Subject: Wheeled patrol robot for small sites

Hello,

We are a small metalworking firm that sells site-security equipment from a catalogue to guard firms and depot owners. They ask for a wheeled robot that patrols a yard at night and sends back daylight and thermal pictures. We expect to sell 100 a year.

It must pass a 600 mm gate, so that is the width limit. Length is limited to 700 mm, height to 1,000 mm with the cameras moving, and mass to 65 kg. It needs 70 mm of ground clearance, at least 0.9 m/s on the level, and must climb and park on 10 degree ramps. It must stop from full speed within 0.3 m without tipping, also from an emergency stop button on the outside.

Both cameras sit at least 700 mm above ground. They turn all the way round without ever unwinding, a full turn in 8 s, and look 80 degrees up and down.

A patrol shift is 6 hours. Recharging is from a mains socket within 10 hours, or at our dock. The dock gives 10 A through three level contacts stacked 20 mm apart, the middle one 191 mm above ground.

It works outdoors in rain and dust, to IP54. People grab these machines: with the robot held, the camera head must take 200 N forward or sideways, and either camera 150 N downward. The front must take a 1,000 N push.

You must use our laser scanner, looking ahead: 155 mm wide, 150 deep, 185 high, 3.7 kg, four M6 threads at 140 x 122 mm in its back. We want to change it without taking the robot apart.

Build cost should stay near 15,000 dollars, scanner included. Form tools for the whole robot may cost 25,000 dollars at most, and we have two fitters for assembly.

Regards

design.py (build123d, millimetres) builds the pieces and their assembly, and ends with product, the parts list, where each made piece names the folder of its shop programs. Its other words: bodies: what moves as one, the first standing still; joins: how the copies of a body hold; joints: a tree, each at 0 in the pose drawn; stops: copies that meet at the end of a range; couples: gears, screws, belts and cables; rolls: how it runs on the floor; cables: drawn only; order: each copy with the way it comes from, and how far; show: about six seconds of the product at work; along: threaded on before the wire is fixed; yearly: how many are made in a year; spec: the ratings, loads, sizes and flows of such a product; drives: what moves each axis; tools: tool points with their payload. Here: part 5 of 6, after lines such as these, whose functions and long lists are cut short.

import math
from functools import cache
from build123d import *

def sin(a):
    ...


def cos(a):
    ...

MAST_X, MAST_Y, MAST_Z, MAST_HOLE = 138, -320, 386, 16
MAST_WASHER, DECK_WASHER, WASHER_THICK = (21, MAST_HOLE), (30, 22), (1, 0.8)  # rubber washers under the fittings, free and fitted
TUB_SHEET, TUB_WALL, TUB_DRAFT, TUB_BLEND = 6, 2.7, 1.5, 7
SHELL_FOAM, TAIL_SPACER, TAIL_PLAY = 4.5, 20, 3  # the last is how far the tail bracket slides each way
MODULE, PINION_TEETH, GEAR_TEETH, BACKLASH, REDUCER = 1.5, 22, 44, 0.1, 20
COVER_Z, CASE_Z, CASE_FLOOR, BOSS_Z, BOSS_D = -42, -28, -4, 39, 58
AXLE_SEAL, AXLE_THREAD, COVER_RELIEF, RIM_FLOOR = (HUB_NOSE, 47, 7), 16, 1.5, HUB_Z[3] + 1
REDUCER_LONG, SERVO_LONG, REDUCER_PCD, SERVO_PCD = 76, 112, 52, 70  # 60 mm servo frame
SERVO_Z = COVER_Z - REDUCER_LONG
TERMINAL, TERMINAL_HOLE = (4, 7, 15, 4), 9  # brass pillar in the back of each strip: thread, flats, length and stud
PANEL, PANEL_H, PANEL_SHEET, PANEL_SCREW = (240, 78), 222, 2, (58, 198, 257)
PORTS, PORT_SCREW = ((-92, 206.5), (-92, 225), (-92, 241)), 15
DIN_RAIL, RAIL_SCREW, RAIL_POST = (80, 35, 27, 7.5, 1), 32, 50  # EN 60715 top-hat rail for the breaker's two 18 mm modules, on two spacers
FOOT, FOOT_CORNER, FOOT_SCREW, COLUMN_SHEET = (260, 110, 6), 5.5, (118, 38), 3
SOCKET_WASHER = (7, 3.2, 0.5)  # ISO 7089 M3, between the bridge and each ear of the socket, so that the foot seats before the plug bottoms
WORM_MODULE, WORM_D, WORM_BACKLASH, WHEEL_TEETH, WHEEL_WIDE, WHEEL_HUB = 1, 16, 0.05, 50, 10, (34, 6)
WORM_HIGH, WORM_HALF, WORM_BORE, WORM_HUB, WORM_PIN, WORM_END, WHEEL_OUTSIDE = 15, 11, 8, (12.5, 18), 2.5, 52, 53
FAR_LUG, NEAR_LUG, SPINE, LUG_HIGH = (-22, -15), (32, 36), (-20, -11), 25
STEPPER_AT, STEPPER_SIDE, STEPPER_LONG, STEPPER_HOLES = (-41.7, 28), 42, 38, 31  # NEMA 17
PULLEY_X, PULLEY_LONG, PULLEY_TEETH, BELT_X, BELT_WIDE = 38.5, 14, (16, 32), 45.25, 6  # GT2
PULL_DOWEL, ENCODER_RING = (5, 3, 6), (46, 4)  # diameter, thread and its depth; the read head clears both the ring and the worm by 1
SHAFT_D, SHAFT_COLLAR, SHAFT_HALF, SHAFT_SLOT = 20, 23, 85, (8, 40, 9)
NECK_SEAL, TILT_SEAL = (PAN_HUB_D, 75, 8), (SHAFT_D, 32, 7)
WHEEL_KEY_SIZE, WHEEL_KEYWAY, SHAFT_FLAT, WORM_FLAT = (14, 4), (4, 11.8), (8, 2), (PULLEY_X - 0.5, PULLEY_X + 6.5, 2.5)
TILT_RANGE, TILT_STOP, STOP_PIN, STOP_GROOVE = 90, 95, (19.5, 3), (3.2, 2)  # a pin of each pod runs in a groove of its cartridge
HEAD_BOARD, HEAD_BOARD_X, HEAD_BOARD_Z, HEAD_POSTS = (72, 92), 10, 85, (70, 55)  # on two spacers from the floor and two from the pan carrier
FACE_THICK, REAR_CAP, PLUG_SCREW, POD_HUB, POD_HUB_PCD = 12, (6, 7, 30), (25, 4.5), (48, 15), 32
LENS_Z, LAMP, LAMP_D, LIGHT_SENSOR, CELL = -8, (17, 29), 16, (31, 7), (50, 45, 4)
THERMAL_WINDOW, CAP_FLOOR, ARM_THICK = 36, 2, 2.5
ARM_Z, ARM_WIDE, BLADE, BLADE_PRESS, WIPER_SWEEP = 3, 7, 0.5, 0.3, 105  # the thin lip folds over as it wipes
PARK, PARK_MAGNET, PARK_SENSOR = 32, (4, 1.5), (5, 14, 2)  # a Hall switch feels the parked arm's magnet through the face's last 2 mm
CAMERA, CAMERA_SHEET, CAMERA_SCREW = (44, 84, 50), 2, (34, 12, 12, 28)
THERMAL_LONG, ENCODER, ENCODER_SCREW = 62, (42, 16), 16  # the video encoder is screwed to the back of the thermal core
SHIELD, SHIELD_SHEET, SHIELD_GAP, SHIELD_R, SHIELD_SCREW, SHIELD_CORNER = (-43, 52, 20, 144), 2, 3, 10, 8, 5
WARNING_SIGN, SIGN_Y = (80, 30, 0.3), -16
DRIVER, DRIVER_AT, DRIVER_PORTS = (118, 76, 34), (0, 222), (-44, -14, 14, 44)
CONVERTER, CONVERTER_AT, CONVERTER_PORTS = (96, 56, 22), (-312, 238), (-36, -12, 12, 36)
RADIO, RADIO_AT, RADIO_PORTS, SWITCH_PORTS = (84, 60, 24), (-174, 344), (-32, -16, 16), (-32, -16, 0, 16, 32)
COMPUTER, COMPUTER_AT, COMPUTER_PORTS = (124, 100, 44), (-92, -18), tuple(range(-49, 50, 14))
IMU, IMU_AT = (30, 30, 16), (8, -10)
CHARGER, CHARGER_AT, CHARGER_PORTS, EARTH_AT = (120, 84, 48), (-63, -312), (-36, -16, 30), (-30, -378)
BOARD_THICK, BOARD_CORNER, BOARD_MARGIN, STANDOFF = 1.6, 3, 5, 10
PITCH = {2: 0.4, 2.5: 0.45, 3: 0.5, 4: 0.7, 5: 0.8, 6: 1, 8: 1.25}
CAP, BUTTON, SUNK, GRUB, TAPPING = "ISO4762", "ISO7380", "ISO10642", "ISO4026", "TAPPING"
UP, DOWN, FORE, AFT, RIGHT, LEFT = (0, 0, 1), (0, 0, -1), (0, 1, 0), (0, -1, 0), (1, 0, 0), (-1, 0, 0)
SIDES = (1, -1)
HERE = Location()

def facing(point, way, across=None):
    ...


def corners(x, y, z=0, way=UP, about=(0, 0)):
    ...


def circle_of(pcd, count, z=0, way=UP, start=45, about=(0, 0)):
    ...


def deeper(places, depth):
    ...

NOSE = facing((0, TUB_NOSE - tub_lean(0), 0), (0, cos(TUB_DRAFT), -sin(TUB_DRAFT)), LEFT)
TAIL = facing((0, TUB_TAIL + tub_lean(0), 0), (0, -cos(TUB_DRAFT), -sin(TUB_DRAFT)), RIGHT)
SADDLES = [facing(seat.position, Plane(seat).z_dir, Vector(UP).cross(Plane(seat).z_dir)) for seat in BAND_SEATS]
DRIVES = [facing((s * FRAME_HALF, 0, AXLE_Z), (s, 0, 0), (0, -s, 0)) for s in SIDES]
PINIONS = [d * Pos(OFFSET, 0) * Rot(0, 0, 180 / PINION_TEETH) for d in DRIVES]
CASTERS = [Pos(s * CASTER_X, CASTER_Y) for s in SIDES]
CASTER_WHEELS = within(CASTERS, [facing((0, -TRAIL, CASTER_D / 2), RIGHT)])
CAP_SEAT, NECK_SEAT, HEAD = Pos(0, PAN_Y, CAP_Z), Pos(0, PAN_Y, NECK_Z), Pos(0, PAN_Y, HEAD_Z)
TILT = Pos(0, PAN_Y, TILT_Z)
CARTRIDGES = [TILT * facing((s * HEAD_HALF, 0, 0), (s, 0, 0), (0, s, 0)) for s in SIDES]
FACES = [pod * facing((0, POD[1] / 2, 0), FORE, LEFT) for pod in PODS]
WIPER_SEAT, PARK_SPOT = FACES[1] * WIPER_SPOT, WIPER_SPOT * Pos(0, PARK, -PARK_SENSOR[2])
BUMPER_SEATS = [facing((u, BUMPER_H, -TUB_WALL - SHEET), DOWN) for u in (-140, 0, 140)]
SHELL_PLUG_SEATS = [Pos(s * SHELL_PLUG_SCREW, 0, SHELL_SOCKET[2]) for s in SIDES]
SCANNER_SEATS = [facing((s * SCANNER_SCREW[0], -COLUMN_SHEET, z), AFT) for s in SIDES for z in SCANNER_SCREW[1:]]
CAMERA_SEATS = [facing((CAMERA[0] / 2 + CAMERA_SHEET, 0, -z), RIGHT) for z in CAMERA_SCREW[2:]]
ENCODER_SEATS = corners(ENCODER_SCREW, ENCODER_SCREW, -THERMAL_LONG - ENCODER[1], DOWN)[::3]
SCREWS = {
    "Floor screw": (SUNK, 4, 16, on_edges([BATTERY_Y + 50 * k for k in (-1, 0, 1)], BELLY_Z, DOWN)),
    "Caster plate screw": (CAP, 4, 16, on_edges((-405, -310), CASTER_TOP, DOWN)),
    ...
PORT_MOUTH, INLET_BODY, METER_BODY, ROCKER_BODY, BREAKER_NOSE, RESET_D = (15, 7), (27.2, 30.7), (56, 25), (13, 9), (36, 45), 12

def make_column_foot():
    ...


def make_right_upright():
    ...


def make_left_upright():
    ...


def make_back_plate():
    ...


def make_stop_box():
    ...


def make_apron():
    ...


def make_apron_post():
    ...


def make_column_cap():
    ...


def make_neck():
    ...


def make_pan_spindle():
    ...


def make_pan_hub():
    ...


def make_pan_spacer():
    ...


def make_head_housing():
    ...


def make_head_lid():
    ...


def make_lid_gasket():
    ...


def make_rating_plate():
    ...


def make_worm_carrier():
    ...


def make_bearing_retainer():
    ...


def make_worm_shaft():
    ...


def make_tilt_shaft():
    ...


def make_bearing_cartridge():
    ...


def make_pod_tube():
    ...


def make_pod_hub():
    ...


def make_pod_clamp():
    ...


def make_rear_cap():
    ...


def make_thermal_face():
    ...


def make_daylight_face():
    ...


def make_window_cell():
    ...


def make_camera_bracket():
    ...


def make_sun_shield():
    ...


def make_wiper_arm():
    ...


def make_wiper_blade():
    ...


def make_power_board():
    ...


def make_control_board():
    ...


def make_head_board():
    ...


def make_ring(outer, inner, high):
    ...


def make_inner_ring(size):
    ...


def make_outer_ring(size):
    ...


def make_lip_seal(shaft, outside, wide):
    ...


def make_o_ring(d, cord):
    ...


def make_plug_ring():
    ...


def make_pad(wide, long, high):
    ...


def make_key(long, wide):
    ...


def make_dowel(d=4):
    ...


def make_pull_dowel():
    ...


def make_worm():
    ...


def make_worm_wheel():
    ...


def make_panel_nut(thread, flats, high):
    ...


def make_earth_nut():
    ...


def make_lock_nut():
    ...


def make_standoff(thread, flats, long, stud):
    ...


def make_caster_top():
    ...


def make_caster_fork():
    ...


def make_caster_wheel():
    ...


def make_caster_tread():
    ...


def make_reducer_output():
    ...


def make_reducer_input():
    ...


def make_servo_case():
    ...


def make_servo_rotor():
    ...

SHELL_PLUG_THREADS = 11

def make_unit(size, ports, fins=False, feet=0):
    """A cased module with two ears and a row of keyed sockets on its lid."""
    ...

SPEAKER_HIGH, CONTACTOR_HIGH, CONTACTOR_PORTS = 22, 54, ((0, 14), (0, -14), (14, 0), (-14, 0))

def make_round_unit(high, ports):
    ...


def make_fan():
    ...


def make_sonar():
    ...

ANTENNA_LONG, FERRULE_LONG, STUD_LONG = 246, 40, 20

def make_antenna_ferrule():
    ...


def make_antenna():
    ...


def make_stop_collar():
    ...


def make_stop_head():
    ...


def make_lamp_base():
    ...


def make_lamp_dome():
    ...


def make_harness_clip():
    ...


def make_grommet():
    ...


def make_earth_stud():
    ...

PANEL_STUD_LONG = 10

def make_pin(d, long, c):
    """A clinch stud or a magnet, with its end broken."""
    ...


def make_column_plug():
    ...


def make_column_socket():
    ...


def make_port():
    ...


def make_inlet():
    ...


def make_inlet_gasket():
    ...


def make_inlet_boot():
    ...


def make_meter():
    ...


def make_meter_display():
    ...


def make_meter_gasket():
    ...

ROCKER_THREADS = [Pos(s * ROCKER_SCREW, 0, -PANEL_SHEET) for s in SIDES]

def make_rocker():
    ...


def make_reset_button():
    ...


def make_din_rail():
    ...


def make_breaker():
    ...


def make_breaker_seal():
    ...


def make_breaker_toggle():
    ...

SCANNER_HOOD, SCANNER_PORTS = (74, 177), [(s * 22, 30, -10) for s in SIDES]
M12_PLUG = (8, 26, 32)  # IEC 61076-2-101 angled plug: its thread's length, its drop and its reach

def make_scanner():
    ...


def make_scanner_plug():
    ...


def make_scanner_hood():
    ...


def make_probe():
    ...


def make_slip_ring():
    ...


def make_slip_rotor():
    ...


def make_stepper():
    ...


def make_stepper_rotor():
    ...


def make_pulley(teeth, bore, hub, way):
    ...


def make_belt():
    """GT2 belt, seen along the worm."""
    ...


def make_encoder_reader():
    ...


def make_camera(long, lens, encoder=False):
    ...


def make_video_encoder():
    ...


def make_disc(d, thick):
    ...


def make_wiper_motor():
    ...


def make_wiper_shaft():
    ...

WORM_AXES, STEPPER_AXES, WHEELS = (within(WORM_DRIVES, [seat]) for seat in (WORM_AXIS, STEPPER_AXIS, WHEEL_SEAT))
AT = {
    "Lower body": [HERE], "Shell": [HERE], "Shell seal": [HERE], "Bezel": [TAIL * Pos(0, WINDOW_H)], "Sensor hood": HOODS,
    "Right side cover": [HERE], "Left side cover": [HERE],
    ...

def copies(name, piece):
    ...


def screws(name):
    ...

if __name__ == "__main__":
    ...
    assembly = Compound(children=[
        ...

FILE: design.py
        *copies("Reducer output", make_reducer_output()),  # Reducer output
        *copies("Reducer input", make_reducer_input()),  # Reducer input
        *copies("Servo case", make_servo_case()),  # Servo case
        *copies("Servo rotor", make_servo_rotor()),  # Servo rotor
        *copies("Caster top", make_caster_top()),  # Caster top
        *copies("Caster fork", make_caster_fork()),  # Caster fork
        *copies("Caster wheel", make_caster_wheel()),  # Caster wheel
        *copies("Caster tread", make_caster_tread()),  # Caster tread
        *copies("Servo driver", make_unit(DRIVER, DRIVER_PORTS, True)),  # Servo driver
        *copies("Converter 24 V", make_unit(CONVERTER, CONVERTER_PORTS[::2], True)),  # Converter 24 V
        *copies("Converter 12 V", make_unit(CONVERTER, CONVERTER_PORTS, True)),  # Converter 12 V
        *copies("Radio", make_unit(RADIO, RADIO_PORTS)),  # Radio
        *copies("Network switch", make_unit(RADIO, SWITCH_PORTS)),  # Network switch
        *copies("Computer", make_unit(COMPUTER, COMPUTER_PORTS, True)),  # Computer
        *copies("Inertial unit", make_unit(IMU, (0,))),  # Inertial unit
        *copies("Fan", make_fan()),  # Fan
        *copies("Loudspeaker", make_round_unit(SPEAKER_HIGH, ((0, 0),))),  # Loudspeaker
        *copies("Contactor", make_round_unit(CONTACTOR_HIGH, CONTACTOR_PORTS)),  # Contactor

        *copies("Charger", make_unit(CHARGER, CHARGER_PORTS, True, 1.5)),  # Charger
        *copies("Earth stud", make_earth_stud()),  # Earth stud
        *copies("Power board", make_power_board()),  # Power board
        *copies("Control board", make_control_board()),  # Control board
        *copies("Board standoff", make_standoff(3, 5.5, STANDOFF, 6)),  # Board standoff
        *copies("USB socket", make_port()),  # USB socket
        *copies("Video socket", make_port()),  # Video socket
        *copies("Charging inlet", make_inlet()),  # Charging inlet
        *copies("Inlet gasket", make_inlet_gasket()),  # Inlet gasket
        *copies("Inlet boot", make_inlet_boot()),  # Inlet boot
        *copies("Panel earth stud", make_pin(4, PANEL_STUD_LONG, 0.45)),  # Panel earth stud
        *copies("Earth washer", make_ring(8, 4.3, 0.5)),  # Earth washer
        *copies("Earth nut", make_earth_nut()),  # Earth nut
        *copies("Battery meter", make_meter()),  # Battery meter
        *copies("Meter display", make_meter_display()),  # Meter display
        *copies("Meter gasket", make_meter_gasket()),  # Meter gasket
        *copies("Rocker switch", make_rocker()),  # Rocker switch
        *copies("Reset button", make_reset_button()),  # Reset button
        *copies("Reset nut", make_panel_nut(RESET_D, 14, 2.5)),  # Reset nut
        *copies("Breaker", make_breaker()),  # Breaker
        *copies("Breaker toggle", make_breaker_toggle()),  # Breaker toggle
        *copies("Breaker rail", make_din_rail()),  # Breaker rail
        *copies("Breaker seal", make_breaker_seal()),  # Breaker seal
        *copies("Rail spacer", make_standoff(4, 7, RAIL_POST, 4)),  # Rail spacer
        *copies("Ultrasonic sensor", make_sonar()),  # Ultrasonic sensor
        *copies("Antenna ferrule", make_antenna_ferrule()),  # Antenna ferrule
        *copies("Antenna", make_antenna()),  # Antenna
        *copies("Antenna washer", make_ring(*MAST_WASHER, WASHER_THICK[0])),  # Antenna washer
        *copies("Deck washer", make_ring(*DECK_WASHER, WASHER_THICK[0])),  # Deck washer
        *copies("Antenna nut", make_panel_nut(MAST_HOLE, 19, 4)),  # Antenna nut
        *copies("Harness clip", make_harness_clip()),  # Harness clip
        *copies("Stop button collar", make_stop_collar()),  # Stop button collar
        *copies("Stop button head", make_stop_head()),  # Stop button head
        *copies("Lamp base", make_lamp_base()),  # Lamp base
        *copies("Lamp dome", make_lamp_dome()),  # Lamp dome
        *copies("Deck nut", make_panel_nut(22, 27, 6)),  # Deck nut
        *copies("Column foot", make_column_foot()),  # Column foot
        *copies("Foot dowel", make_dowel()),  # Foot dowel
        *copies("Column plug", make_column_plug()),  # Column plug
        *copies("Column socket", make_column_socket()),  # Column socket
        *copies("Socket washer", make_ring(*SOCKET_WASHER)),  # Socket washer
        *copies("Right upright", make_right_upright()),  # Right upright
        *copies("Left upright", make_left_upright()),  # Left upright
        *copies("Back plate", make_back_plate()),  # Back plate
        *copies("Stop box", make_stop_box()),  # Stop box
        *copies("Lead bush", make_grommet()),  # Lead bush
        *copies("Apron", make_apron()),  # Apron
        *copies("Apron post", make_apron_post()),  # Apron post
        *copies("Column cap", make_column_cap()),  # Column cap
        *copies("Scanner", make_scanner()),  # Scanner
        *copies("Scanner hood", make_scanner_hood()),  # Scanner hood
        *copies("Scanner plug", make_scanner_plug()),  # Scanner plug
        *copies("Microphone", make_probe()),  # Microphone
        *copies("Neck", make_neck()),  # Neck
        *copies("Neck seal", make_lip_seal(*NECK_SEAL)),  # Neck seal
        *copies("Pan spindle", make_pan_spindle()),  # Pan spindle
        *copies("Pan hub", make_pan_hub()),  # Pan hub
        *copies("Pan spacer", make_pan_spacer()),  # Pan spacer
        *copies("Lock nut", make_lock_nut()),  # Lock nut
        *copies("Pan bearing inner", make_inner_ring("6906")),  # Pan bearing inner
        *copies("Pan bearing outer", make_outer_ring("6906")),  # Pan bearing outer
        *copies("Slip ring stator", make_slip_ring()),  # Slip ring stator
        *copies("Slip ring rotor", make_slip_rotor()),  # Slip ring rotor
        *copies("Head housing", make_head_housing()),  # Head housing
        *copies("Head lid", make_head_lid()),  # Head lid
        *copies("Lid gasket", make_lid_gasket()),  # Lid gasket
        *copies("Warning sign", make_pad(*WARNING_SIGN)),  # Warning sign
        *copies("Rating plate", make_rating_plate()),  # Rating plate
        *copies("Head board", make_head_board()),  # Head board
        *copies("Front board spacer", make_standoff(3, 5.5, HEAD_POSTS[0], 6)),  # Front board spacer
        *copies("Rear board spacer", make_standoff(3, 5.5, HEAD_POSTS[1], 6)),  # Rear board spacer
        *copies("Worm carrier", make_worm_carrier()),  # Worm carrier
        *copies("Carrier dowel", make_pull_dowel()),  # Carrier dowel
        *copies("Worm shaft", make_worm_shaft()),  # Worm shaft
        *copies("Worm pin", make_dowel(WORM_PIN)),  # Worm pin
        *copies("Worm", make_worm()),  # Worm
        *copies("Bearing retainer", make_bearing_retainer()),  # Bearing retainer
        *copies("Worm wheel", make_worm_wheel()),  # Worm wheel
        *copies("Wheel key", make_key(*WHEEL_KEY_SIZE)),  # Wheel key
        *copies("Encoder ring", make_ring(ENCODER_RING[0], WHEEL_HUB[0] + 0.1, ENCODER_RING[1])),  # Encoder ring
        *copies("Encoder reader", make_encoder_reader()),  # Encoder reader
        *copies("Thrust bearing inner", make_inner_ring("30/6")),  # Thrust bearing inner
        *copies("Thrust bearing outer", make_outer_ring("30/6")),  # Thrust bearing outer
        *copies("Tip bearing inner", make_inner_ring("686")),  # Tip bearing inner
        *copies("Tip bearing outer", make_outer_ring("686")),  # Tip bearing outer
        *copies("Stepper", make_stepper()),  # Stepper
        *copies("Stepper rotor", make_stepper_rotor()),  # Stepper rotor
        *copies("Motor pulley", make_pulley(PULLEY_TEETH[0], 5, 13, FORE)),  # Motor pulley
        *copies("Worm pulley", make_pulley(PULLEY_TEETH[1], 6, 14, RIGHT)),  # Worm pulley
        *copies("Pulley spacer", make_ring(9, 6.1, PULLEY_X - NEAR_LUG[1])),  # Pulley spacer
        *copies("Pulley washer", make_ring(9, 3.2, 0.5)),  # Pulley washer
        *copies("Belt", make_belt()),  # Belt
        *copies("Tilt shaft", make_tilt_shaft()),  # Tilt shaft
        *copies("Tilt shim", make_ring(25, SHAFT_D + 0.1, 1)),  # Tilt shim
        *copies("Bearing cartridge", make_bearing_cartridge()),  # Bearing cartridge
        *copies("Tilt seal", make_lip_seal(*TILT_SEAL)),  # Tilt seal
        *copies("Tilt bearing inner", make_inner_ring("6904")),  # Tilt bearing inner
        *copies("Tilt bearing outer", make_outer_ring("6904")),  # Tilt bearing outer
        *copies("Pod tube", make_pod_tube()),  # Pod tube
        *copies("Pod hub", make_pod_hub()),  # Pod hub
        *copies("Pod clamp", make_pod_clamp()),  # Pod clamp
        *copies("Stop pin", make_dowel(STOP_PIN[1])),  # Stop pin
        *copies("Pod O-ring", make_o_ring(SHAFT_D + 1.3, 1.5)),  # Pod O-ring
        *copies("Plug O-ring", make_plug_ring()),  # Plug O-ring
        *copies("Wiper O-ring", make_o_ring(3.8, 1)),  # Wiper O-ring
        *copies("Rear cap", make_rear_cap()),  # Rear cap
        *copies("Sun shield", make_sun_shield()),  # Sun shield
        *copies("Shield spacer", make_ring(8, 3.2, SHIELD_GAP)),  # Shield spacer
        *copies("Thermal face", make_thermal_face()),  # Thermal face
        *copies("Daylight face", make_daylight_face()),  # Daylight face
        *copies("Camera bracket", make_camera_bracket()),  # Camera bracket
        *copies("Thermal camera", make_camera(THERMAL_LONG, 31, True)),  # Thermal camera
        *copies("Daylight camera", make_camera(CAMERA[1], 40)),  # Daylight camera
        *copies("Video encoder", make_video_encoder()),  # Video encoder
        *copies("Germanium window", make_disc(THERMAL_WINDOW, 2)),  # Germanium window
        *copies("Window cell", make_window_cell()),  # Window cell
        *copies("Glass window", make_disc(CELL[1], 2)),  # Glass window
        *copies("Lamp", make_disc(LAMP_D - 0.1, 9)),  # Lamp
        *copies("Light sensor", make_disc(LIGHT_SENSOR[1] - 0.1, FACE_THICK)),  # Light sensor
        *copies("Wiper motor", make_wiper_motor()),  # Wiper motor
        *copies("Wiper shaft", make_wiper_shaft()),  # Wiper shaft
        *copies("Wiper arm", make_wiper_arm()),  # Wiper arm
        *copies("Wiper blade", make_wiper_blade()),  # Wiper blade
        *copies("Park magnet", make_pin(*PARK_MAGNET, 0.15)),  # Park magnet
        *copies("Park sensor", make_disc(*PARK_SENSOR[:2])),  # Park sensor
        *screws("Floor screw"),  # Floor screw
        *screws("Caster plate screw"),  # Caster plate screw
        *screws("Beam screw"),  # Beam screw
        *screws("Nose plate screw"),  # Nose plate screw
        *screws("Tail bracket screw"),  # Tail bracket screw
        *screws("Belly screw"),  # Belly screw
        *screws("Nose screw"),  # Nose screw
        *screws("Tail screw"),  # Tail screw
        *screws("Filter screw"),  # Filter screw
        *screws("Pack bracket screw"),  # Pack bracket screw
        *screws("Pack socket screw"),  # Pack socket screw
        *screws("Shell socket screw"),  # Shell socket screw
        *screws("Shell plug screw"),  # Shell plug screw
        *screws("Strap screw"),  # Strap screw
        *screws("Tray screw"),  # Tray screw
        *screws("Bridge screw"),  # Bridge screw
        *screws("Deck screw"),  # Deck screw
        *screws("Band screw"),  # Band screw
        *screws("Side cover screw"),  # Side cover screw
        *screws("Case screw"),  # Case screw
        *screws("Reducer screw"),  # Reducer screw
        *screws("Servo screw"),  # Servo screw
        *screws("Pinion set screw"),  # Pinion set screw
        *screws("Hub screw"),  # Hub screw
        *screws("Rim screw"),  # Rim screw
        *screws("Caster screw"),  # Caster screw
        *screws("Bumper screw"),  # Bumper screw
        *screws("Block screw"),  # Block screw
        *screws("Strip screw"),  # Strip screw
        *screws("Terminal screw"),  # Terminal screw
        *screws("Hood screw"),  # Hood screw
        *screws("Panel screw"),  # Panel screw
        *screws("Port screw"),  # Port screw
        *screws("Inlet screw"),  # Inlet screw
        *screws("Rocker screw"),  # Rocker screw
        *screws("Breaker screw"),  # Breaker screw
        *screws("Wall unit screw"),  # Wall unit screw
        *screws("Tray unit screw"),  # Tray unit screw
        *screws("Bay unit screw"),  # Bay unit screw
        *screws("Fan screw"),  # Fan screw
        *screws("Exhaust screw"),  # Exhaust screw
        *screws("Board screw"),  # Board screw
        *screws("Foot screw"),  # Foot screw
        *screws("Connector screw"),  # Connector screw
        *screws("Upright screw"),  # Upright screw
        *screws("Lug screw"),  # Lug screw
        *screws("Flange screw"),  # Flange screw
        *screws("Apron post screw"),  # Apron post screw
        *screws("Apron screw"),  # Apron screw
        *screws("Back plate screw"),  # Back plate screw
        *screws("Scanner screw"),  # Scanner screw
        *screws("Stop box screw"),  # Stop box screw
        *screws("Neck screw"),  # Neck screw
        *screws("Spindle screw"),  # Spindle screw
        *screws("Slip ring screw"),  # Slip ring screw
        *screws("Pan hub screw"),  # Pan hub screw
        *screws("Carrier screw"),  # Carrier screw
        *screws("Reader screw"),  # Reader screw
        *screws("Stepper screw"),  # Stepper screw
        *screws("Retainer screw"),  # Retainer screw
        *screws("Worm end screw"),  # Worm end screw
        *screws("Worm set screw"),  # Worm set screw
        *screws("Motor set screw"),  # Motor set screw
        *screws("Cartridge screw"),  # Cartridge screw
        *screws("Lid screw"),  # Lid screw
        *screws("Head board screw"),  # Head board screw
        *screws("Rating plate screw"),  # Rating plate screw
        *screws("Pod hub screw"),  # Pod hub screw
        *screws("Pod clamp screw"),  # Pod clamp screw
        *screws("Face screw"),  # Face screw
        *screws("Rear cap screw"),  # Rear cap screw
        *screws("Camera bracket screw"),  # Camera bracket screw
        *screws("Camera screw"),  # Camera screw
        *screws("Encoder screw"),  # Encoder screw
        *screws("Shield screw"),  # Shield screw
        *screws("Wiper motor set screw"),  # Wiper motor set screw
        *screws("Wiper set screw"),  # Wiper set screw
    ])


# ---------------------------------------------------------------- product
def each(*names):
    return [f"{name}-{k + 1}" for name in names for k in range(len(AT[name]))]


def share(k, *names):
    """The copies that belong to the first or the second of two sides, axes or pods."""
    return [copy for name in names for copy in each(name)[k * len(AT[name]) // 2:(k + 1) * len(AT[name]) // 2]]


def place_of(copy):
    name, number = copy.rsplit("-", 1)
    return AT[name][int(number) - 1]


def spot(frame, *point):
    return [round(v, 3) for v in (frame * Pos(*point or (0, 0, 0))).position]


def way_of(frame, way=UP):
    return [round(v, 5) + 0.0 for v in (frame * Pos(*way)).position - frame.position]


PLATE_ALLOY, SHEET_ALLOY, CAST_ALLOY, STAINLESS, MILD = "aluminium 6061-T6", "aluminium 5052-H32", "aluminium A356", "stainless steel 303", "steel DC01"
WHITE, BLACK, SATIN = "#f2f3f1 paint", "black plastic", "#dcdedd paint"
MADE = {
    ("ABS", WHITE): ["Shell"],
    ("ABS", BLACK): ["Lower body"],
    ("PA12", BLACK): ["Bezel", "Sensor hood", "Caster well", "Band saddle", "Filter frame", "Filter cover", "Stop box"],
    ("acetal (POM)", BLACK): ["Charging block"],
    ("brass C360", "brass"): ["Charging strip"],
    (PLATE_ALLOY, "aluminium"): ["Side plate", "Floor plate", "Caster plate", "Caster beam", "Bridge", "Gear case", "Gear cover", "Rim",
                                 "Right upright", "Left upright", "Column cap", "Apron post",
                                 "Pan hub", "Pan spacer", "Worm carrier", "Bearing cartridge", "Pod hub", "Window cell", "Wiper arm"],
    ("aluminium 7075-T6", "aluminium"): ["Wheel hub", "Pod clamp"],
    (PLATE_ALLOY, WHITE): ["Column foot", "Neck", "Rear cap"],
    (PLATE_ALLOY, "black paint"): ["Thermal face", "Daylight face"],
    ("aluminium 6063-T6", WHITE): ["Pod tube"],
    (SHEET_ALLOY, "aluminium"): ["Tray", "Nose plate", "Tail bracket", "Pack bracket", "Bearing retainer", "Camera bracket", "Rating plate"],
    (SHEET_ALLOY, SATIN): ["Back plate", "Apron"],
    (SHEET_ALLOY, WHITE): ["Rear panel", "Sun shield", "Right side cover", "Left side cover"],
    (CAST_ALLOY, WHITE): ["Head housing", "Head lid"],
    (MILD, "zinc steel"): ["Battery pan", "Battery strap"],
    (STAINLESS, "stainless steel"): ["Pan spindle", "Tilt shaft"],
    ("alloy steel 42CrMo4", "steel"): ["Axle", "Axle gear", "Pinion", "Worm shaft"],
    ("rubber EPDM", "black rubber"): ["Lid gasket", "Wiper blade", "Axle skirt"],
    ("foam", "black rubber"): ["Side cover gasket"],  # closed-cell EPDM
    ("FR4", "green plastic"): ["Power board", "Control board", "Head board"],
}


def thread(d, seat, start, end, male=False, pitch=None):
    return {"male": male, "d": d, "pitch": pitch or PITCH[d], "from": spot(seat, 0, 0, start), "to": spot(seat, 0, 0, end)}


def holes(d, places, depth):
    return [thread(d, place, 0, -depth) for place in places]


def bought(name, finish, grams=None, material=None, threads=None):
    words = {"bought": name, "finish": finish, "grams": grams, "material": material, "threads": threads}
    return {word: value for word, value in words.items() if value}


def spacer(d, long, stud, metal, grams):
    threads = [thread(d, HERE, 0, -2.2 * d), thread(d, HERE, -long, -long - stud, True)]
    return bought(f"{metal} hexagon spacer M{d} x {long}, male-female", STEEL if metal == "steel" else metal, grams, threads=threads)


def bearing(place, size, grams=(None, None), kind="deep groove"):
    name = f"{kind} ball bearing {size}-2RS" if grams[0] else f"BEARING {size}"
    return {f"{place} bearing {race}": bought(name, "steel", mass) for race, mass in zip(("inner", "outer"), grams)}


def seal(shaft, outside, wide):
    return bought(f"radial shaft seal {shaft} x {outside} x {wide} NBR", "black rubber", material="rubber NBR")


GREY, STEEL = "#4a4d50 paint", "zinc steel"
CASTER = "swivel caster 125 x 32, polyurethane tread, ball bearings, plate 100 x 85, 120 kg"
GEARBOX = "planetary gearbox 60 mm, 20:1, 30 N m, keyed 14 mm shaft"
SERVO = "servo motor 36 V 200 W 0.64 N m 3000 rpm, 60 mm frame, with encoder and 24 V spring brake of 0.32 N m"
STEPPER = "stepper motor NEMA 17, 24 V 1.2 A 0.4 N m"
SLIP_CAPSULE = "capsule slip ring 22 mm, 3 x 5 A and 100 Mbit Ethernet, with a keyed socket"
WIPER_DRIVE = "DC gear motor 12 mm, 24 V 1 W 0.15 N m, with encoder"
LASER = "outdoor laser scanner, 190 deg, 80 m, 24 V 22 W, IP67"
AERIAL = "fibreglass antenna 5.8 GHz 6 dBi with N bulkhead mount"
STOP = "emergency stop button 22 mm, 40 mm mushroom, 2 NC, 24 V 3 A, IP65"
BEACON = "dome signal lamp 50 mm, green LED 12 V 1 W, IP67"
GAUGE = "battery meter 36 V with green LCD, snap-in"
MCB = "two-pole DC circuit breaker 32 A 60 V, clips on a 35 mm rail"
DRAWER = "of a floating blind-mate connector, keyed, 10 x 5 A and 12 shielded signal contacts"
MIXED = "of a keyed, screw-locked connector, 12 x 3 A and 2 coaxial contacts to 6 GHz"
BOUGHT = {
    "Shell seal": bought("self-adhesive EPDM foam strip 4 x 4.5", "black rubber", 8, "foam"),
    "Well seal": bought("self-adhesive EPDM foam strip 7 x 6", "black rubber", 6, "foam"),
    "Panel seal": bought("self-adhesive EPDM foam strip 3 x 3", "black rubber", 1, "foam"),
    "Foot seal": bought("self-adhesive white silicone foam strip 3 x 2", "white plastic", 2, "foam"),
    "Floor seal": bought("self-adhesive skinned EPDM foam wedge strip 7 x 6", "black rubber", 6, "foam"),
    "Breaker seal": bought("self-adhesive EPDM foam strip 4 x 4", "black rubber", 0.5, "foam"),
    "Inlet gasket": bought("flat EPDM gasket 1 mm, of the inlet's sealing kit", "black rubber", material="rubber EPDM"),
    "Inlet boot": bought("insulating terminal boot for a fused C14 inlet", "black rubber", material="rubber EPDM"),
    "Meter gasket": bought("flat EPDM gasket 1 mm, sold with the meter", "black rubber", material="rubber EPDM"),
    "Access plug": bought("push-in rubber blanking plug for a 10 mm hole", "black rubber", material="rubber EPDM"),
    "Battery pad": bought("self-adhesive EPDM foam strip 25 x 3", "black rubber", 3, "foam"),
    "Inlet filter": bought("air filter mat G3, 5 thick", "white plastic", 1, "foam"),
    "Fan filter": bought("filter cassette for a 50 mm fan, IP54", BLACK, 5),
    "Side cover insert": {"bought": "INSERT M3x4"}, "Filter insert": {"bought": "INSERT M3x4"},
    "Inlet nut": {"bought": "ISO10511 M3"},
    "Tail spacer": spacer(4, TAIL_SPACER, 4, "steel", 5), "Rail spacer": spacer(4, RAIL_POST, 4, "steel", 15),
    "Board standoff": spacer(3, STANDOFF, 6, "brass", 2), "Strip terminal": spacer(TERMINAL[0], *TERMINAL[2:], "brass", 5),
    "Front board spacer": spacer(3, HEAD_POSTS[0], 6, "brass", 15), "Rear board spacer": spacer(3, HEAD_POSTS[1], 6, "brass", 12),
    "Terminal washer": {"bought": "DIN137 M4"},
    "Band insert": {"bought": "INSERT M3x4"},
    "Battery": bought("LiFePO4 battery pack 38.4 V 32 Ah, with protection board, thermistor, 40 A fuse, a charge port with 20 A fuse, and blind-mate plug",
                      "#27427a plastic", 11800),
    "Pack socket": bought("socket of a floating blind-mate battery connector, keyed, 2 x 50 A, 2 x 20 A and 3 signal contacts", BLACK, 45),
    "Shell socket": bought(f"socket {MIXED}", BLACK, 25, threads=holes(3, SHELL_PLUG_SEATS, SHELL_PLUG_THREADS)),
    "Shell plug": bought(f"plug {MIXED}", BLACK, 25),
    "Bumper": bought("rubber safety edge 32 x 30 on an aluminium rail, 24 V NC contact", "black rubber", 260,
                     threads=holes(4, [facing((seat.position.X, 0, 0), DOWN) for seat in BUMPER_SEATS], 8)),
    "Drop sensor": bought("infrared distance sensor 5 V 30 mA, potted", "#1a1012 plastic", 6),
    "Grommet": bought("push-in rubber cable bush for a 6 mm hole", "black rubber", material="rubber EPDM"),
    "Lead bush": bought("push-in rubber cable bush for a 6 mm hole", "black rubber", material="rubber EPDM"),
    **{name: {"bought": f"ISO2338 {d}x12"} for name, d in (("Case dowel", 4), ("Foot dowel", 4), ("Stop pin", STOP_PIN[1]), ("Worm pin", WORM_PIN))},
    "Carrier dowel": bought("pull dowel DIN 7979 D 5 m6 x 12, tapped M3", "steel", 1.5, threads=holes(PULL_DOWEL[1], [Pos(0, 0, 12)], PULL_DOWEL[2])),
    "Axle shim": bought("bearing shim ring 27.5 x 31.8 x 1", "steel", 2),
    "Gear key": bought("parallel key DIN 6885 A 6 x 6 x 18", "steel", 5),
    "Hub key": bought("parallel key DIN 6885 A 6 x 6 x 16", "steel", 4),
    "Wheel key": bought("parallel key DIN 6885 A 4 x 4 x 14", "steel", 1),
    **bearing("Axle", 6204), **bearing("Cover", 6002), **bearing("Tip", 686), **bearing("Pan", 6906, (22, 22)), **bearing("Tilt", 6904, (13, 24)),
    **bearing("Thrust", "30/6", (3, 7), "double-row angular contact"),
    # A stock worm set, packed with synthetic worm-gear grease
    "Worm": bought("worm, module 1, one start, 16 mm, bore 8, induction-hardened and ground", "steel", 28, "alloy steel 42CrMo4"),
    "Worm wheel": bought("throated worm wheel, module 1, 50 teeth, bore 20 with keyway", "bronze", 175, "phosphor bronze"),
    "Pulley spacer": bought("steel spacer ring 6.1 x 9 x 2.5", "steel", 0.7), "Pulley washer": bought("washer 3.2 x 9 x 0.5", "stainless steel", 0.2),
    "Axle seal": seal(*AXLE_SEAL), "Neck seal": seal(*NECK_SEAL), "Tilt seal": seal(*TILT_SEAL),
    "Hub washer": bought("heavy washer DIN 6340 8.4 x 23 x 4", "blackened steel", 11),
    "Tyre": bought("solid rubber tyre 260 x 54, block tread, for a 206 mm rim", "black rubber", 1050),
    "Reducer case": bought(GEARBOX, "aluminium", 750,
                           threads=holes(5, circle_of(REDUCER_PCD, 4, COVER_Z), 10) + holes(4, circle_of(SERVO_PCD, 4, SERVO_Z, DOWN), 11)),
    "Reducer output": bought(GEARBOX, "steel", 220), "Reducer input": bought(GEARBOX, "steel", 130),
    "Servo case": bought(SERVO, "black paint", 1150), "Servo rotor": bought(SERVO, "steel", 300),
    "Caster top": bought(CASTER, STEEL, 290), "Caster fork": bought(CASTER, STEEL, 380), "Caster wheel": bought(CASTER, "#8d8f90 plastic", 210),
    "Caster tread": bought(CASTER, "#d9641e plastic", 150),
    "Servo driver": bought("servo driver 24-60 V 10 A, 25 A peak, CAN, with braking resistor, brake output and inputs for safe stop 1, "
                           "forward limit and brake release", GREY, 300),
    "Converter 24 V": bought("DC-DC converter 36 V to 24 V 6 A", "aluminium", 240),
    "Converter 12 V": bought("DC-DC converter 36 V to 12 V 8 A", "aluminium", 240),
    "Radio": bought("wireless bridge module 5.8 GHz, 24 V 8 W", GREY, 160),
    "Network switch": bought("Ethernet switch, 4 ports, 24 V 3 W, passes 24 V on to one port", GREY, 150),
    "Computer": bought("fanless computer 12 V 25 W, with ignition input and RS-232 port", "black paint", 850),
    "Inertial unit": bought("inertial measurement unit 5 V 0.3 W", "#b03020 paint", 25),
    "Fan": bought("fan 50 x 15, 12 V 1.5 W", BLACK, 25),
    "Loudspeaker": bought("weatherproof loudspeaker 46 mm, 8 ohm 5 W", BLACK, 70),
    "Contactor": bought("two-pole DC contactor 60 V 50 A, coil 12 V 3 W", BLACK, 160),
    "Charger": bought("isolated on-board LiFePO4 charger, 100-240 V AC to 43.8 V 4 A, enclosed, with NC drive-inhibit contact", "aluminium", 720),
    "Earth stud": bought("earth stud M4 with nuts and toothed washers", "brass", 5, threads=[thread(4, HERE, 0, -7, True)]),
    "Panel earth stud": {"bought": f"STUD M4x{PANEL_STUD_LONG}", "finish": WHITE}, "Earth nut": {"bought": "ISO4032 M4"},
    "Earth washer": bought("serrated lock washer DIN 6798 A 4.3", STEEL, 0.2),
    "Column plug": bought(f"plug {DRAWER}, with gasket", BLACK, 35), "Column socket": bought(f"socket {DRAWER}", BLACK, 35),
    "Socket washer": {"bought": "ISO7089 M3", "finish": "stainless steel"},
    "USB socket": bought("panel-mount USB A socket 5 V", BLACK, 10, threads=holes(3, [Pos(s * PORT_SCREW, 0, -PANEL_SHEET) for s in SIDES], 7)),
    "Video socket": bought("panel-mount HDMI socket", BLACK, 10, threads=holes(3, [Pos(s * PORT_SCREW, 0, -PANEL_SHEET) for s in SIDES], 7)),
    "Charging inlet": bought("IEC 60320 C14 mains inlet 250 V 10 A, flanged, pins and drawer sealed to IP54, with a T 3.15 A fuse", BLACK, 15),
    "Battery meter": bought(GAUGE, BLACK, 18), "Meter display": bought(GAUGE, "#4fa865 plastic", 3),
    "Rocker switch": bought("momentary rocker switch 13 x 9, sprung to off, 24 V 3 A, screw-fixed", "#b8201c plastic", 3, threads=holes(2, ROCKER_THREADS, 4)),
    "Reset button": bought("push button 12 mm, 24 V 2 A, IP65", BLACK, 9, threads=[thread(RESET_D, HERE, 0, -10, True, 0.75)]),
    "Reset nut": bought("panel nut M12 x 0.75", "stainless steel", 1, threads=[thread(RESET_D, HERE, 0, -2.5, False, 0.75)]),
    "Breaker": bought(MCB, "#e4e4df plastic", 210), "Breaker toggle": bought(MCB, BLACK, 4),
    "Breaker rail": bought("top-hat rail EN 60715 35 x 7.5, 80 long", STEEL, 28),
    "Ultrasonic sensor": bought("ultrasonic range sensor 40 kHz, 5 V 15 mA, for a 19 mm hole", BLACK, 12),
    "Antenna ferrule": bought(AERIAL, "aluminium", 55, threads=[thread(MAST_HOLE, HERE, 0, -STUD_LONG, True, 1)]),
    "Antenna": bought(AERIAL, "#aeb5b8 plastic", 75),
    "Antenna washer": bought("sealing washer 16 x 21 x 1 EPDM", "black rubber", material="rubber EPDM"),
    "Deck washer": bought("sealing washer 22 x 30 x 1 EPDM", "black rubber", material="rubber EPDM"),
    "Antenna nut": bought("bulkhead nut M16 x 1", "brass", 4, threads=[thread(MAST_HOLE, HERE, 0, -4, False, 1)]),
    "Harness clip": bought("self-adhesive cable tie mount", "white plastic", 1),
    "Warning sign": bought("self-adhesive outdoor label 80 x 30, warns against pulling the head", "#f0c419 plastic", 1),
    "Stop button collar": bought(STOP, "#f0c419 plastic", 35, threads=[thread(22, HERE, 0, -14, True, 1.5)]),
    "Stop button head": bought(STOP, "#d3231c plastic", 12),
    "Lamp base": bought(BEACON, BLACK, 28, threads=[thread(22, HERE, 0, -STUD_LONG, True, 1.5)]), "Lamp dome": bought(BEACON, "#6fae9b plastic", 16),
    "Deck nut": bought("panel nut M22 x 1.5", BLACK, 2, threads=[thread(22, HERE, 0, -6, False, 1.5)]),
    "Scanner": bought(LASER, "#c9c8c0 paint", 3400,
                      threads=holes(6, deeper(SCANNER_SEATS, COLUMN_SHEET), 9) + [thread(12, Pos(x, y), 0, z, True, 1) for x, y, z in SCANNER_PORTS]),
    "Scanner plug": bought("angled M12 plug, IP67, moulded on its lead", BLACK, 16, threads=[thread(12, HERE, 0, -M12_PLUG[0] - 0.6, False, 1)]),
    "Scanner hood": bought(LASER, BLACK, 300),
    "Microphone": bought("weatherproof electret microphone 6 mm, 5 V", BLACK, 2),
    "Lock nut": bought("self-locking slotted nut GUK M20 x 1", "steel", 21, threads=[thread(SHAFT_D, HERE, 0, 8, False, 1)]),
    "Slip ring stator": bought(SLIP_CAPSULE, BLACK, 22), "Slip ring rotor": bought(SLIP_CAPSULE, BLACK, 8),
    "Encoder ring": bought("magnetic encoder ring 34 x 46 x 4", "blackened steel", 15),
    "Encoder reader": bought("absolute encoder read head 3.3 V 40 mA", "green plastic", 4),
    "Stepper": bought(STEPPER, "black paint", 220, threads=holes(3, corners(STEPPER_HOLES / 2, STEPPER_HOLES / 2, NEAR_LUG[0]), 5)),
    "Stepper rotor": bought(STEPPER, "steel", 60),
    "Motor pulley": bought("GT2 pulley, 16 teeth, bore 5", "aluminium", 4, threads=holes(3, [facing((0, 6.5, PULLEY_X + 2.75), FORE)], 4)),
    "Worm pulley": bought("GT2 pulley, 32 teeth, bore 6", "aluminium", 10, threads=holes(3, [facing((7, 0, PULLEY_X + 2.75), RIGHT)], 4)),
    "Belt": bought("toothed belt GT2, 6 wide, 136 long", "black rubber", 2, "rubber"),
    "Tilt shim": bought("shim ring 20 x 25 x 1", "steel", 1),
    "Pod O-ring": {"bought": "ORING 20x1.5"},
    "Wiper O-ring": {"bought": "ORING 3x1"},
    "Plug O-ring": bought("O-ring 98 x 1.5 EPDM", "black rubber", material="rubber EPDM"),
    "Shield spacer": bought("spacer 3.2 x 8 x 3", "white plastic", 0.2),
    "Thermal camera": bought("thermal camera core 640 x 512 with 19 mm lens, analogue video, 12 V 2 W", "black paint", 170,
                             threads=holes(3, deeper(CAMERA_SEATS, CAMERA_SHEET) + deeper(ENCODER_SEATS, ENCODER[1]), 5)),
    "Video encoder": bought("two-channel network video encoder, LVDS and analogue inputs, three serial ports, 12 V 3 W", "aluminium", 45),
    "Daylight camera": bought("zoom block camera 1080p 30x, LVDS, 12 V 4 W", "black paint", 270, threads=holes(3, deeper(CAMERA_SEATS, CAMERA_SHEET), 5)),
    "Germanium window": bought("coated germanium window 36 x 2", "#b79a3c glass", 11),
    "Glass window": bought("toughened glass window 45 x 2", "clear", 8, "glass"),
    "Lamp": bought("white LED spot 16 mm, 12 V 1 W, potted", "#e8e8dc plastic", 4),
    "Light sensor": bought("daylight sensor 7 mm, 12 V, potted", "#777b80 plastic", 1),
    "Park magnet": {"bought": "MAGNET 4x1.5"}, "Park sensor": bought("Hall switch 5 mm, 3.3 V 3 mA, potted", BLACK, 1),
    "Wiper motor": bought(WIPER_DRIVE, "steel", 14), "Wiper shaft": bought(WIPER_DRIVE, "steel", 2),
}
PIECES = {
    **{name: {"folder": name.lower().replace(" ", "_"), "material": material, "finish": finish} for (material, finish), names in MADE.items()
       for name in names},
    **BOUGHT,
    **{name: {"bought": f"{standard} {'' if standard == TAPPING else 'M'}{d}x{long}", "finish": "stainless steel"} for name,
       (standard, d, long, _) in SCREWS.items()},
}

HANDS, AXES = ("right", "left"), ("pan", "tilt")
WORM_FIXED = ("Worm carrier", "Carrier screw", "Carrier dowel", "Bearing retainer", "Retainer screw", "Thrust bearing outer", "Tip bearing outer", "Stepper",
              "Stepper screw", "Belt", "Encoder reader", "Reader screw")
BODIES = {"chassis": ["Floor plate-1"]}
for k, hand in enumerate(HANDS):
    BODIES |= {
        f"{hand} wheel": share(k, "Axle", "Axle gear", "Gear key", "Hub key", "Axle bearing inner", "Cover bearing inner", "Wheel hub", "Hub washer",
                               "Hub screw", "Rim", "Rim screw", "Tyre"),
        f"{hand} pinion": share(k, "Pinion", "Pinion set screw", "Reducer output"),
        f"{hand} rotor": share(k, "Servo rotor", "Reducer input"),
        f"{hand} caster": share(k, "Caster fork"),
        f"{hand} caster wheel": share(k, "Caster wheel", "Caster tread"),
    }
BODIES["head"] = each("Head housing", "Head lid", "Lid gasket", "Lid screw", "Rating plate", "Rating plate screw", "Head board", "Head board screw",
                      "Pan hub", "Pan hub screw", "Pan bearing outer", "Slip ring rotor", "Front board spacer", "Rear board spacer", "Warning sign",
                      "Bearing cartridge", "Cartridge screw", "Tilt seal", "Tilt bearing outer", *WORM_FIXED)
BODIES["pods"] = share(1, "Worm wheel", "Wheel key", "Encoder ring") + each(
    "Tilt shaft", "Tilt shim", "Tilt bearing inner", "Pod tube", "Pod hub", "Pod hub screw", "Pod clamp", "Pod clamp screw", "Stop pin",
    "Pod O-ring", "Plug O-ring", "Wiper O-ring", "Rear cap", "Rear cap screw", "Sun shield", "Shield spacer", "Shield screw",
    "Thermal face", "Daylight face", "Face screw", "Camera bracket", "Camera bracket screw", "Camera screw", "Thermal camera", "Daylight camera",
    "Germanium window", "Window cell", "Glass window", "Lamp", "Light sensor",
    "Video encoder", "Encoder screw", "Wiper motor", "Wiper motor set screw", "Park sensor")
BODIES["wiper"] = each("Wiper shaft", "Wiper arm", "Wiper blade", "Wiper set screw", "Park magnet")
for k, axis in enumerate(AXES):
    BODIES |= {f"{axis} worm": share(k, "Worm", "Worm shaft", "Worm pin", "Thrust bearing inner", "Tip bearing inner", "Pulley spacer", "Worm pulley",
                                     "Worm set screw", "Pulley washer", "Worm end screw"),
               f"{axis} motor": share(k, "Stepper rotor", "Motor pulley", "Motor set screw")}


def hinge(name, on, moves, frame, axis=None, **more):
    return {"name": name, "type": "hinge", "on": on, "moves": moves, "at": spot(frame), "axis": list(axis or way_of(frame)), **more}


JOINTS = [hinge("pan", "chassis", "head", HEAD), hinge("tilt", "head", "pods", TILT, RIGHT, range=[-TILT_RANGE, TILT_RANGE]),
          hinge("wiper", "pods", "wiper", WIPER_SEAT, range=[0, WIPER_SWEEP])]
COUPLES, MOTORS = [], [{"joint": "wiper", "by": each("Wiper motor", "Wiper shaft"), "rated": 0.15, "peak": 0.3, "speed": 180}]

for k, hand in enumerate(HANDS):
    wheel, pinion, rotor, swivel, roller = (f"{hand} {part}" for part in ("wheel", "pinion", "rotor", "caster", "caster wheel"))
    JOINTS += [hinge(wheel, "chassis", wheel, DRIVES[k], LEFT), hinge(pinion, "chassis", pinion, PINIONS[k], LEFT),
               hinge(rotor, "chassis", rotor, PINIONS[k], LEFT),
               hinge(swivel, "chassis", swivel, CASTERS[k] * Pos(0, 0, 140)), hinge(roller, swivel, roller, CASTER_WHEELS[k], LEFT)]
    COUPLES += [{"follows": pinion, "drive": wheel, "ratio": -GEAR_TEETH / PINION_TEETH, "between": share(k, "Pinion", "Axle gear")},
                {"follows": rotor, "drive": pinion, "ratio": REDUCER, "between": share(k, "Reducer input", "Reducer output"), "unit": True}]
    MOTORS += [{"joint": wheel, "by": share(k, "Servo case", "Servo rotor"), "rated": 21, "peak": 50, "speed": 450, "brake": True}]
for k, axis in enumerate(AXES):
    worm, motor = f"{axis} worm", f"{axis} motor"
    JOINTS += [hinge(worm, "head", worm, WORM_AXES[k]), hinge(motor, "head", motor, STEPPER_AXES[k])]
    COUPLES += [{"follows": worm, "drive": axis, "ratio": (WHEEL_TEETH, -WHEEL_TEETH)[k], "between": share(k, "Worm", "Worm wheel")},
                {"follows": motor, "drive": worm, "between": share(k, "Motor pulley", "Worm pulley"), "belt": f"Belt-{k + 1}"}]
    MOTORS += [{"joint": axis, "by": share(k, "Stepper", "Stepper rotor"), "rated": 5, "peak": 9, "speed": (60, 30)[k]}]


def joined(how, *pairs):
    """Joins each copy of the first piece to the copy of the second that it belongs to."""
    return [[copy, each(host)[k * len(AT[host]) // len(AT[name])], how] for name, host in pairs for k, copy in enumerate(each(name))]


# The nose plate, the rear sockets, the rocker and the flanges of pod hubs, cartridges, pan hub, stop box and charging block lie on liquid gasket,
# which holds nothing and is not drawn
JOINS = [
    *joined("glue", ("Caster well", "Lower body"), ("Well seal", "Caster well"), ("Axle skirt", "Lower body"), ("Filter frame", "Lower body"),
            ("Panel seal", "Rear panel"), ("Breaker seal", "Rear panel"),
            ("Battery pad", "Battery"), ("Side cover gasket", "Shell"), ("Harness clip", "Shell"), ("Foot seal", "Column foot"),
            ("Floor seal", "Floor plate"), ("Band saddle", "Lower body"), ("Park magnet", "Wiper arm"), ("Park sensor", "Daylight face"),
            ("Warning sign", "Head lid")),
    *joined("snap", ("Battery meter", "Rear panel")),
    *joined("press", ("Band insert", "Band saddle"), ("Filter insert", "Filter frame"), ("Side cover insert", "Shell")),  # knurled and melted in
    *joined("press", ("Panel earth stud", "Rear panel"), ("Inlet boot", "Charging inlet")),
    *joined("glue", ("Bezel", "Lower body"), ("Shell seal", "Lower body"), ("Drop sensor", "Sensor hood"), ("Tyre", "Rim"),
            ("Encoder ring", "Worm wheel"), ("Germanium window", "Thermal face"), ("Light sensor", "Thermal face"),
            ("Window cell", "Daylight face"), ("Glass window", "Window cell"), ("Lamp", "Daylight face"), ("Wiper blade", "Wiper arm"),
            ("Ultrasonic sensor", "Shell")),
    *joined("press", ("Axle gear", "Axle"), ("Axle seal", "Gear case"), ("Neck seal", "Neck"), ("Tilt seal", "Bearing cartridge"),
            ("Axle bearing inner", "Axle"), ("Cover bearing inner", "Axle"), ("Thrust bearing inner", "Worm shaft"), ("Tip bearing inner", "Worm shaft"),
            ("Tilt bearing outer", "Bearing cartridge"), ("Grommet", "Nose plate"), ("Access plug", "Lower body"), ("Foot dowel", "Bridge"),
            ("Carrier dowel", "Head housing"), ("Worm pin", "Worm shaft"), ("Stop pin", "Pod hub")),
    ["Lead bush-1", "Back plate-1", "press"], ["Lead bush-2", "Stop box-1", "press"],
    ["Tilt bearing inner-1", "Tilt shaft-1", "press"], ["Tilt bearing inner-2", "Tilt shaft-1", "glue"], ["Worm wheel-2", "Tilt shaft-1", "glue"],
]


def put(copies, way=UP, travel=400, frame=HERE):
    return [{"put": [copies] if isinstance(copies, str) else copies, "from": way_of(frame, way), "travel": travel}]


def steer(copies, *moves, frame=HERE):
    return [{"put": [copies] if isinstance(copies, str) else copies, "path": [way_of(frame, move) for move in moves]}]


def fit(copies, travel=60, way=UP):
    """Each copy comes along its own axis; those that come the same way share a step."""
    ways = {}
    for copy in copies:
        ways.setdefault(tuple(way_of(place_of(copy), way)), []).append(copy)
    return [{"put": together, "from": list(direction), "travel": travel} for direction, together in ways.items()]


def unit(copies, travel=200, way=UP):
    """The parts of one bought unit come together, along the axis of the first."""
    return put(copies, way, travel, place_of(copies[0]))


def stretch(copy):
    return [{"put": [copy], "in_place": "opened"}]


def aside(name, *steps):
    return [{"group": name, "steps": [step for some in steps for step in some]}]


def drive_steps(k):
    def mine(*names):
        return share(k, *names)

    hand, frame = HANDS[k], DRIVES[k]
    return [
        *aside(f"{hand} axle", fit(mine("Axle")), fit(mine("Gear key")), fit(mine("Axle gear"), 100)),
        *aside(f"{hand} gearmotor", unit(mine("Reducer case", "Reducer output", "Reducer input")), fit(mine("Pinion")), fit(mine("Pinion set screw")),
               unit(mine("Servo case", "Servo rotor"), way=DOWN), fit(mine("Servo screw"), 140),
               fit(mine("Gear cover")), fit(mine("Reducer screw")), fit(mine("Axle shim")), unit(mine("Cover bearing inner", "Cover bearing outer"))),
        *aside(f"{hand} drive", fit(mine("Gear case")), unit(mine("Axle bearing inner", "Axle bearing outer"), way=DOWN),
               put(f"@{hand} axle", DOWN, 120, frame), fit(mine("Case dowel"), way=DOWN), put(f"@{hand} gearmotor", DOWN, 80, frame)),
        *steer(f"@{hand} drive", way_of(frame, (0, 0, -48)), (0, -15, 0), (0, 0, 400)),
        *fit(mine("Case screw"), 80), *fit(mine("Access plug")),
        *fit(mine("Hub key"), 8), *fit(mine("Axle seal")), *fit(mine("Wheel hub")), *fit(mine("Hub washer")), *fit(mine("Hub screw")),
        *aside(f"{hand} tyred rim", fit(mine("Rim")), fit(mine("Tyre"), 80, DOWN)), *put(f"@{hand} tyred rim", UP, 100, frame),
        *fit(mine("Rim screw")),
    ]


def worm_steps(k):
    def mine(*names):
        return share(k, *names)

    axis, frame = AXES[k], WORM_AXES[k]
    return [
        *aside(f"{axis} pulleys", fit(mine("Worm pulley")), fit(mine("Motor pulley")), [{"put": mine("Belt"), "in_place": "wound"}]),
        *aside(f"{axis} worm shaft", fit(mine("Worm shaft")), unit(mine("Thrust bearing inner", "Thrust bearing outer"))),
        *aside(f"{axis} worm drive", fit(mine("Worm carrier")), fit(mine("Worm"), way=FORE), put(f"@{axis} worm shaft", UP, 100, frame),
               fit(mine("Worm pin")), unit(mine("Tip bearing inner", "Tip bearing outer"), way=DOWN),
               fit(mine("Bearing retainer")), fit(mine("Retainer screw")), fit(mine("Pulley spacer")), unit(mine("Stepper", "Stepper rotor"), way=DOWN),
               fit(mine("Stepper screw")), put(f"@{axis} pulleys", UP, 40, frame), fit(mine("Pulley washer")), fit(mine("Worm end screw")),
               fit(mine("Worm set screw", "Motor set screw")), fit(mine("Encoder reader")), fit(mine("Reader screw"))),
    ]


def pod_steps(k):
    def mine(*names):
        return share(k, *names)

    hand, face = HANDS[k], FACES[k]
    front = (fit(each("Germanium window")) + fit(each("Light sensor")) if k == 0 else
             fit(each("Window cell")) + fit(each("Glass window")) + fit(each("Lamp")) + fit(each("Wiper O-ring"),
                     way=DOWN) + unit(each("Wiper motor", "Wiper shaft"), way=DOWN) + fit(each("Wiper motor set screw"))
             + fit(each("Park sensor"), way=DOWN)
             + aside("wiper arm", fit(each("Wiper arm")), fit(each("Park magnet"), way=DOWN), fit(each("Wiper blade"), way=LEFT))
             + put("@wiper arm", UP, 30, face) + fit(each("Wiper set screw")))
    kind, back = (("Thermal", fit(each("Video encoder"), way=DOWN) + fit(each("Encoder screw"))), ("Daylight", []))[k]
    return [
        *aside(f"{hand} pod", fit(mine("Pod tube")), aside(f"{hand} pod hub", fit(mine("Pod hub")), fit(mine("Pod O-ring"), way=DOWN)),
               put(f"@{hand} pod hub", AFT, 120), fit(mine("Pod hub screw")), fit(mine("Stop pin"), way=DOWN)),
        *put(f"@{hand} pod", UP, 120, CARTRIDGES[k]), *fit(mine("Pod clamp"), 80, RIGHT), *fit(mine("Pod clamp screw"), 80),
        *aside(f"{hand} camera", fit(each(f"{kind} face")), stretch(mine("Plug O-ring")[0]), front, fit(mine("Camera bracket"), way=DOWN),
               fit(mine("Camera bracket screw")), fit(each(f"{kind} camera"), 100, DOWN), fit(mine("Camera screw")), back),
        *put(f"@{hand} camera", FORE, 150), *fit(mine("Face screw"), 30),
        *aside(f"{hand} rear cap", fit(mine("Rear cap")), stretch(mine("Plug O-ring")[1])),
        *put(f"@{hand} rear cap", AFT, 60), *fit(mine("Rear cap screw"), 30),
        *fit(mine("Shield spacer")), *fit(mine("Sun shield")), *fit(mine("Shield screw")),
    ]


def mesh_steps(k):
    """A worm drive goes in behind its wheel, slides forward into mesh, and is dowelled there; an M3 screw draws the dowels again."""
    return [*steer(f"@{AXES[k]} worm drive", (0, (-3, -6)[k], 0), (0, 0, 200)), *fit(share(k, "Carrier dowel")), *fit(share(k, "Carrier screw"))]


ORDER = [
    *aside("filter frame", put("Filter frame-1"), fit(each("Filter insert"))),
    *put("Lower body-1"), *put("Caster well-1"), *put("@filter frame"), *put("Well seal-1"), *fit(each("Axle skirt")),
    *aside("frame", put("Caster plate-1"), put(each("Side plate")), fit(each("Caster plate screw")), put("Caster beam-1", DOWN), fit(each("Beam screw")),
           fit(each("Nose plate")), fit(each("Nose plate screw")), fit(each("Grommet"), 20), fit(each("Converter 24 V", "Converter 12 V")),
           fit(each("Wall unit screw")[4:8]), put("Pack bracket-1"), fit(each("Pack bracket screw")),
           fit(each("Board standoff")[:4]), fit(each("Power board")), fit(each("Board screw")[:4]),
           fit(each("Shell socket")), fit(each("Shell socket screw")), put(each("Loudspeaker", "Earth stud")), fit(each("Bay unit screw")[:2])),
    *put("@frame"), *fit(each("Belly screw", "Nose screw")),
    *aside("rear panel", fit(each("Rear panel")), fit(each("Panel earth stud"), way=DOWN), fit(each("Earth washer")), fit(each("Earth nut")),
           fit(each("USB socket", "Video socket", "Rocker switch", "Breaker seal"), way=DOWN), fit(each("Port screw", "Rocker screw")),
           fit(each("Inlet gasket", "Meter gasket")), fit(each("Charging inlet", "Reset button")), fit(each("Inlet screw")),
           fit(each("Reset nut"), way=DOWN), fit(each("Inlet nut")), unit(each("Battery meter", "Meter display")), fit(each("Panel seal"))),
    *aside("breaker", fit(each("Breaker rail")), unit(each("Breaker", "Breaker toggle"), 80, RIGHT)),
    *aside("tail", put("Tail bracket-1"), fit(each("Rail spacer")), put("@breaker", DOWN, 80, TAIL), fit(each("Breaker screw")),
           put("@rear panel", UP, 60, TAIL), fit(each("Panel screw")), fit(each("Inlet boot"), way=DOWN), fit(each("Tail spacer"))),
    *put("@tail"), *fit(each("Tail screw")), *fit(each("Tail bracket screw"), 150), *fit(each("Bezel")),  # the wall draws the bracket along its slots
    *[step for k in range(4) for step in aside(f"saddle {k + 1}", fit([f"Band saddle-{k + 1}"]), fit([f"Band insert-{k + 1}"]))
      + put(f"@saddle {k + 1}", (0, cos(TUB_DRAFT), sin(TUB_DRAFT)), 30, SADDLES[k])],
    {"put": each("Shell seal"), "in_place": "wound"},
    *fit(each("Sensor hood")), *fit(each("Hood screw")), *fit(each("Drop sensor")), *fit(each("Bumper")), *fit(each("Bumper screw")),
    *aside("charging contacts", fit(each("Charging block")), fit(each("Charging strip")), fit(each("Strip screw", "Strip terminal")),
           fit(each("Terminal washer")), fit(each("Terminal screw"))),
    *put("@charging contacts", DOWN, 60, NOSE), *fit(each("Block screw")),
    *drive_steps(0), *drive_steps(1),
    *[step for k in (0, 1) for step in put(share(k, "Caster top", "Caster fork", "Caster wheel", "Caster tread"), DOWN, 100)],
    *fit(each("Caster screw"), 13),
    *put("Fan filter-1"), *put(["Fan-2"] + each("Contactor", "Charger")), *fit(each("Exhaust screw") + each("Bay unit screw")[2:], 150),
    *fit(each("Servo driver", "Radio", "Network switch")), *fit(each("Wall unit screw")[:4] + each("Wall unit screw")[8:]),
    *steer("Pack socket-1", (0, 0, 19), (60, 0, 0), (0, 0, 200)), *fit(each("Pack socket screw"), 100),
    *aside("tray", put("Tray-1"), put(each("Board standoff")[4:] + ["Fan-1"] + each("Computer", "Inertial unit")), put("Control board-1"),
           fit(each("Board screw")[4:] + each("Fan screw", "Tray unit screw"))),
    *put("@tray"), *fit(each("Tray screw")),
    *aside("bridge", put("Bridge-1"), put(each("Foot dowel")), fit(each("Socket washer")), put("Column socket-1", DOWN),
           fit(each("Connector screw")[2:])),
    *put("@bridge"), *fit(each("Bridge screw")),
    *aside("shell", put("Shell-1"), fit(each("Ultrasonic sensor", "Antenna washer") + ["Deck washer-1"]),
           *[unit(share(k, "Antenna ferrule", "Antenna")) for k in (0, 1)],
           unit(each("Lamp base", "Lamp dome")),
           fit(each("Antenna nut") + ["Deck nut-1"], way=DOWN), fit(each("Harness clip"), way=DOWN), fit(each("Side cover insert")),
           put("Side cover gasket-1", RIGHT), put("Side cover gasket-2", LEFT)),
    *put("@shell"), *fit(each("Band screw")), *fit(each("Shell plug")), *fit(each("Shell plug screw")),
    *worm_steps(0), *worm_steps(1),
    *aside("pan wheel", fit(["Worm wheel-1"]), fit(["Encoder ring-1"])), *aside("tilt wheel", fit(["Worm wheel-2"]), fit(["Encoder ring-2"])),
    *[step for k, hand in enumerate(HANDS)
      for step in aside(f"{hand} cartridge", fit(share(k, "Bearing cartridge")), unit(share(k, "Tilt bearing inner", "Tilt bearing outer"), way=DOWN))],
    *aside("keyed shaft", fit(each("Tilt shaft")), fit(["Wheel key-2"]), put("@right cartridge", RIGHT)),
    *aside("pan bearings", put("Pan hub-1"), put(share(0, "Pan bearing inner", "Pan bearing outer"), DOWN), put("Pan spacer-1"),
           put(share(1, "Pan bearing inner", "Pan bearing outer"))),
    *aside("head", put("Pan spindle-1"), fit(["Wheel key-1"]), put(each("Slip ring stator", "Slip ring rotor"), DOWN), fit(each("Slip ring screw")),
           put("@pan bearings"), put("Head housing-1"), fit(each("Pan hub screw"), 150), put("Pan spacer-2"), put("@pan wheel"), put("Lock nut-1"),
           put("@tilt wheel"), put("@keyed shaft", RIGHT), put("Tilt shim-1", LEFT), put("@left cartridge", LEFT), fit(each("Cartridge screw")),
           fit(each("Tilt seal")), mesh_steps(0), mesh_steps(1), pod_steps(0), pod_steps(1),
           put(each("Front board spacer", "Rear board spacer")), put("Head board-1"), fit(each("Head board screw")), put("Lid gasket-1"),
           aside("lid", put("Head lid-1"), fit(each("Rating plate")), fit(each("Rating plate screw")), fit(each("Warning sign"))), put("@lid"), fit(each("Lid screw"))),
    *aside("column", put("Column cap-1"), put(each("Right upright", "Left upright"), DOWN), fit(each("Lug screw"), 260), put("Back plate-1", DOWN),
           fit(each("Back plate screw")), aside("neck", put("Neck-1"), put("Neck seal-1")), put("@neck"), fit(each("Neck screw")),
           put("@head"), fit(each("Spindle screw"), 300),
           aside("foot", put("Column foot-1"), put("Column plug-1"), fit(each("Connector screw")[:2]), put("Foot seal-1", DOWN)), put("@foot", DOWN),
           put(each("Apron post"), FORE), fit(each("Upright screw", "Flange screw", "Apron post screw")), put("Microphone-1", FORE),
           aside("stop box", put("Stop box-1", AFT), fit(["Deck washer-2"]), unit(each("Stop button collar", "Stop button head")),
                 fit(["Deck nut-2"], way=DOWN), fit(["Lead bush-2"])),
           put("@stop box", AFT, 100), fit(each("Stop box screw") + ["Lead bush-1"])),
    *put("@column"), *fit(each("Foot screw")), *put(each("Scanner", "Scanner hood"), FORE), *fit(each("Scanner screw")),
    *steer(each("Scanner plug"), (0, 0, -M12_PLUG[0] - 1), (0, 200, 0)), *put("Apron-1", FORE, 200), *fit(each("Apron screw")),
    *put("Inlet filter-1", DOWN, 40), *put("Filter cover-1", DOWN, 40), *fit(each("Filter screw"), 40),
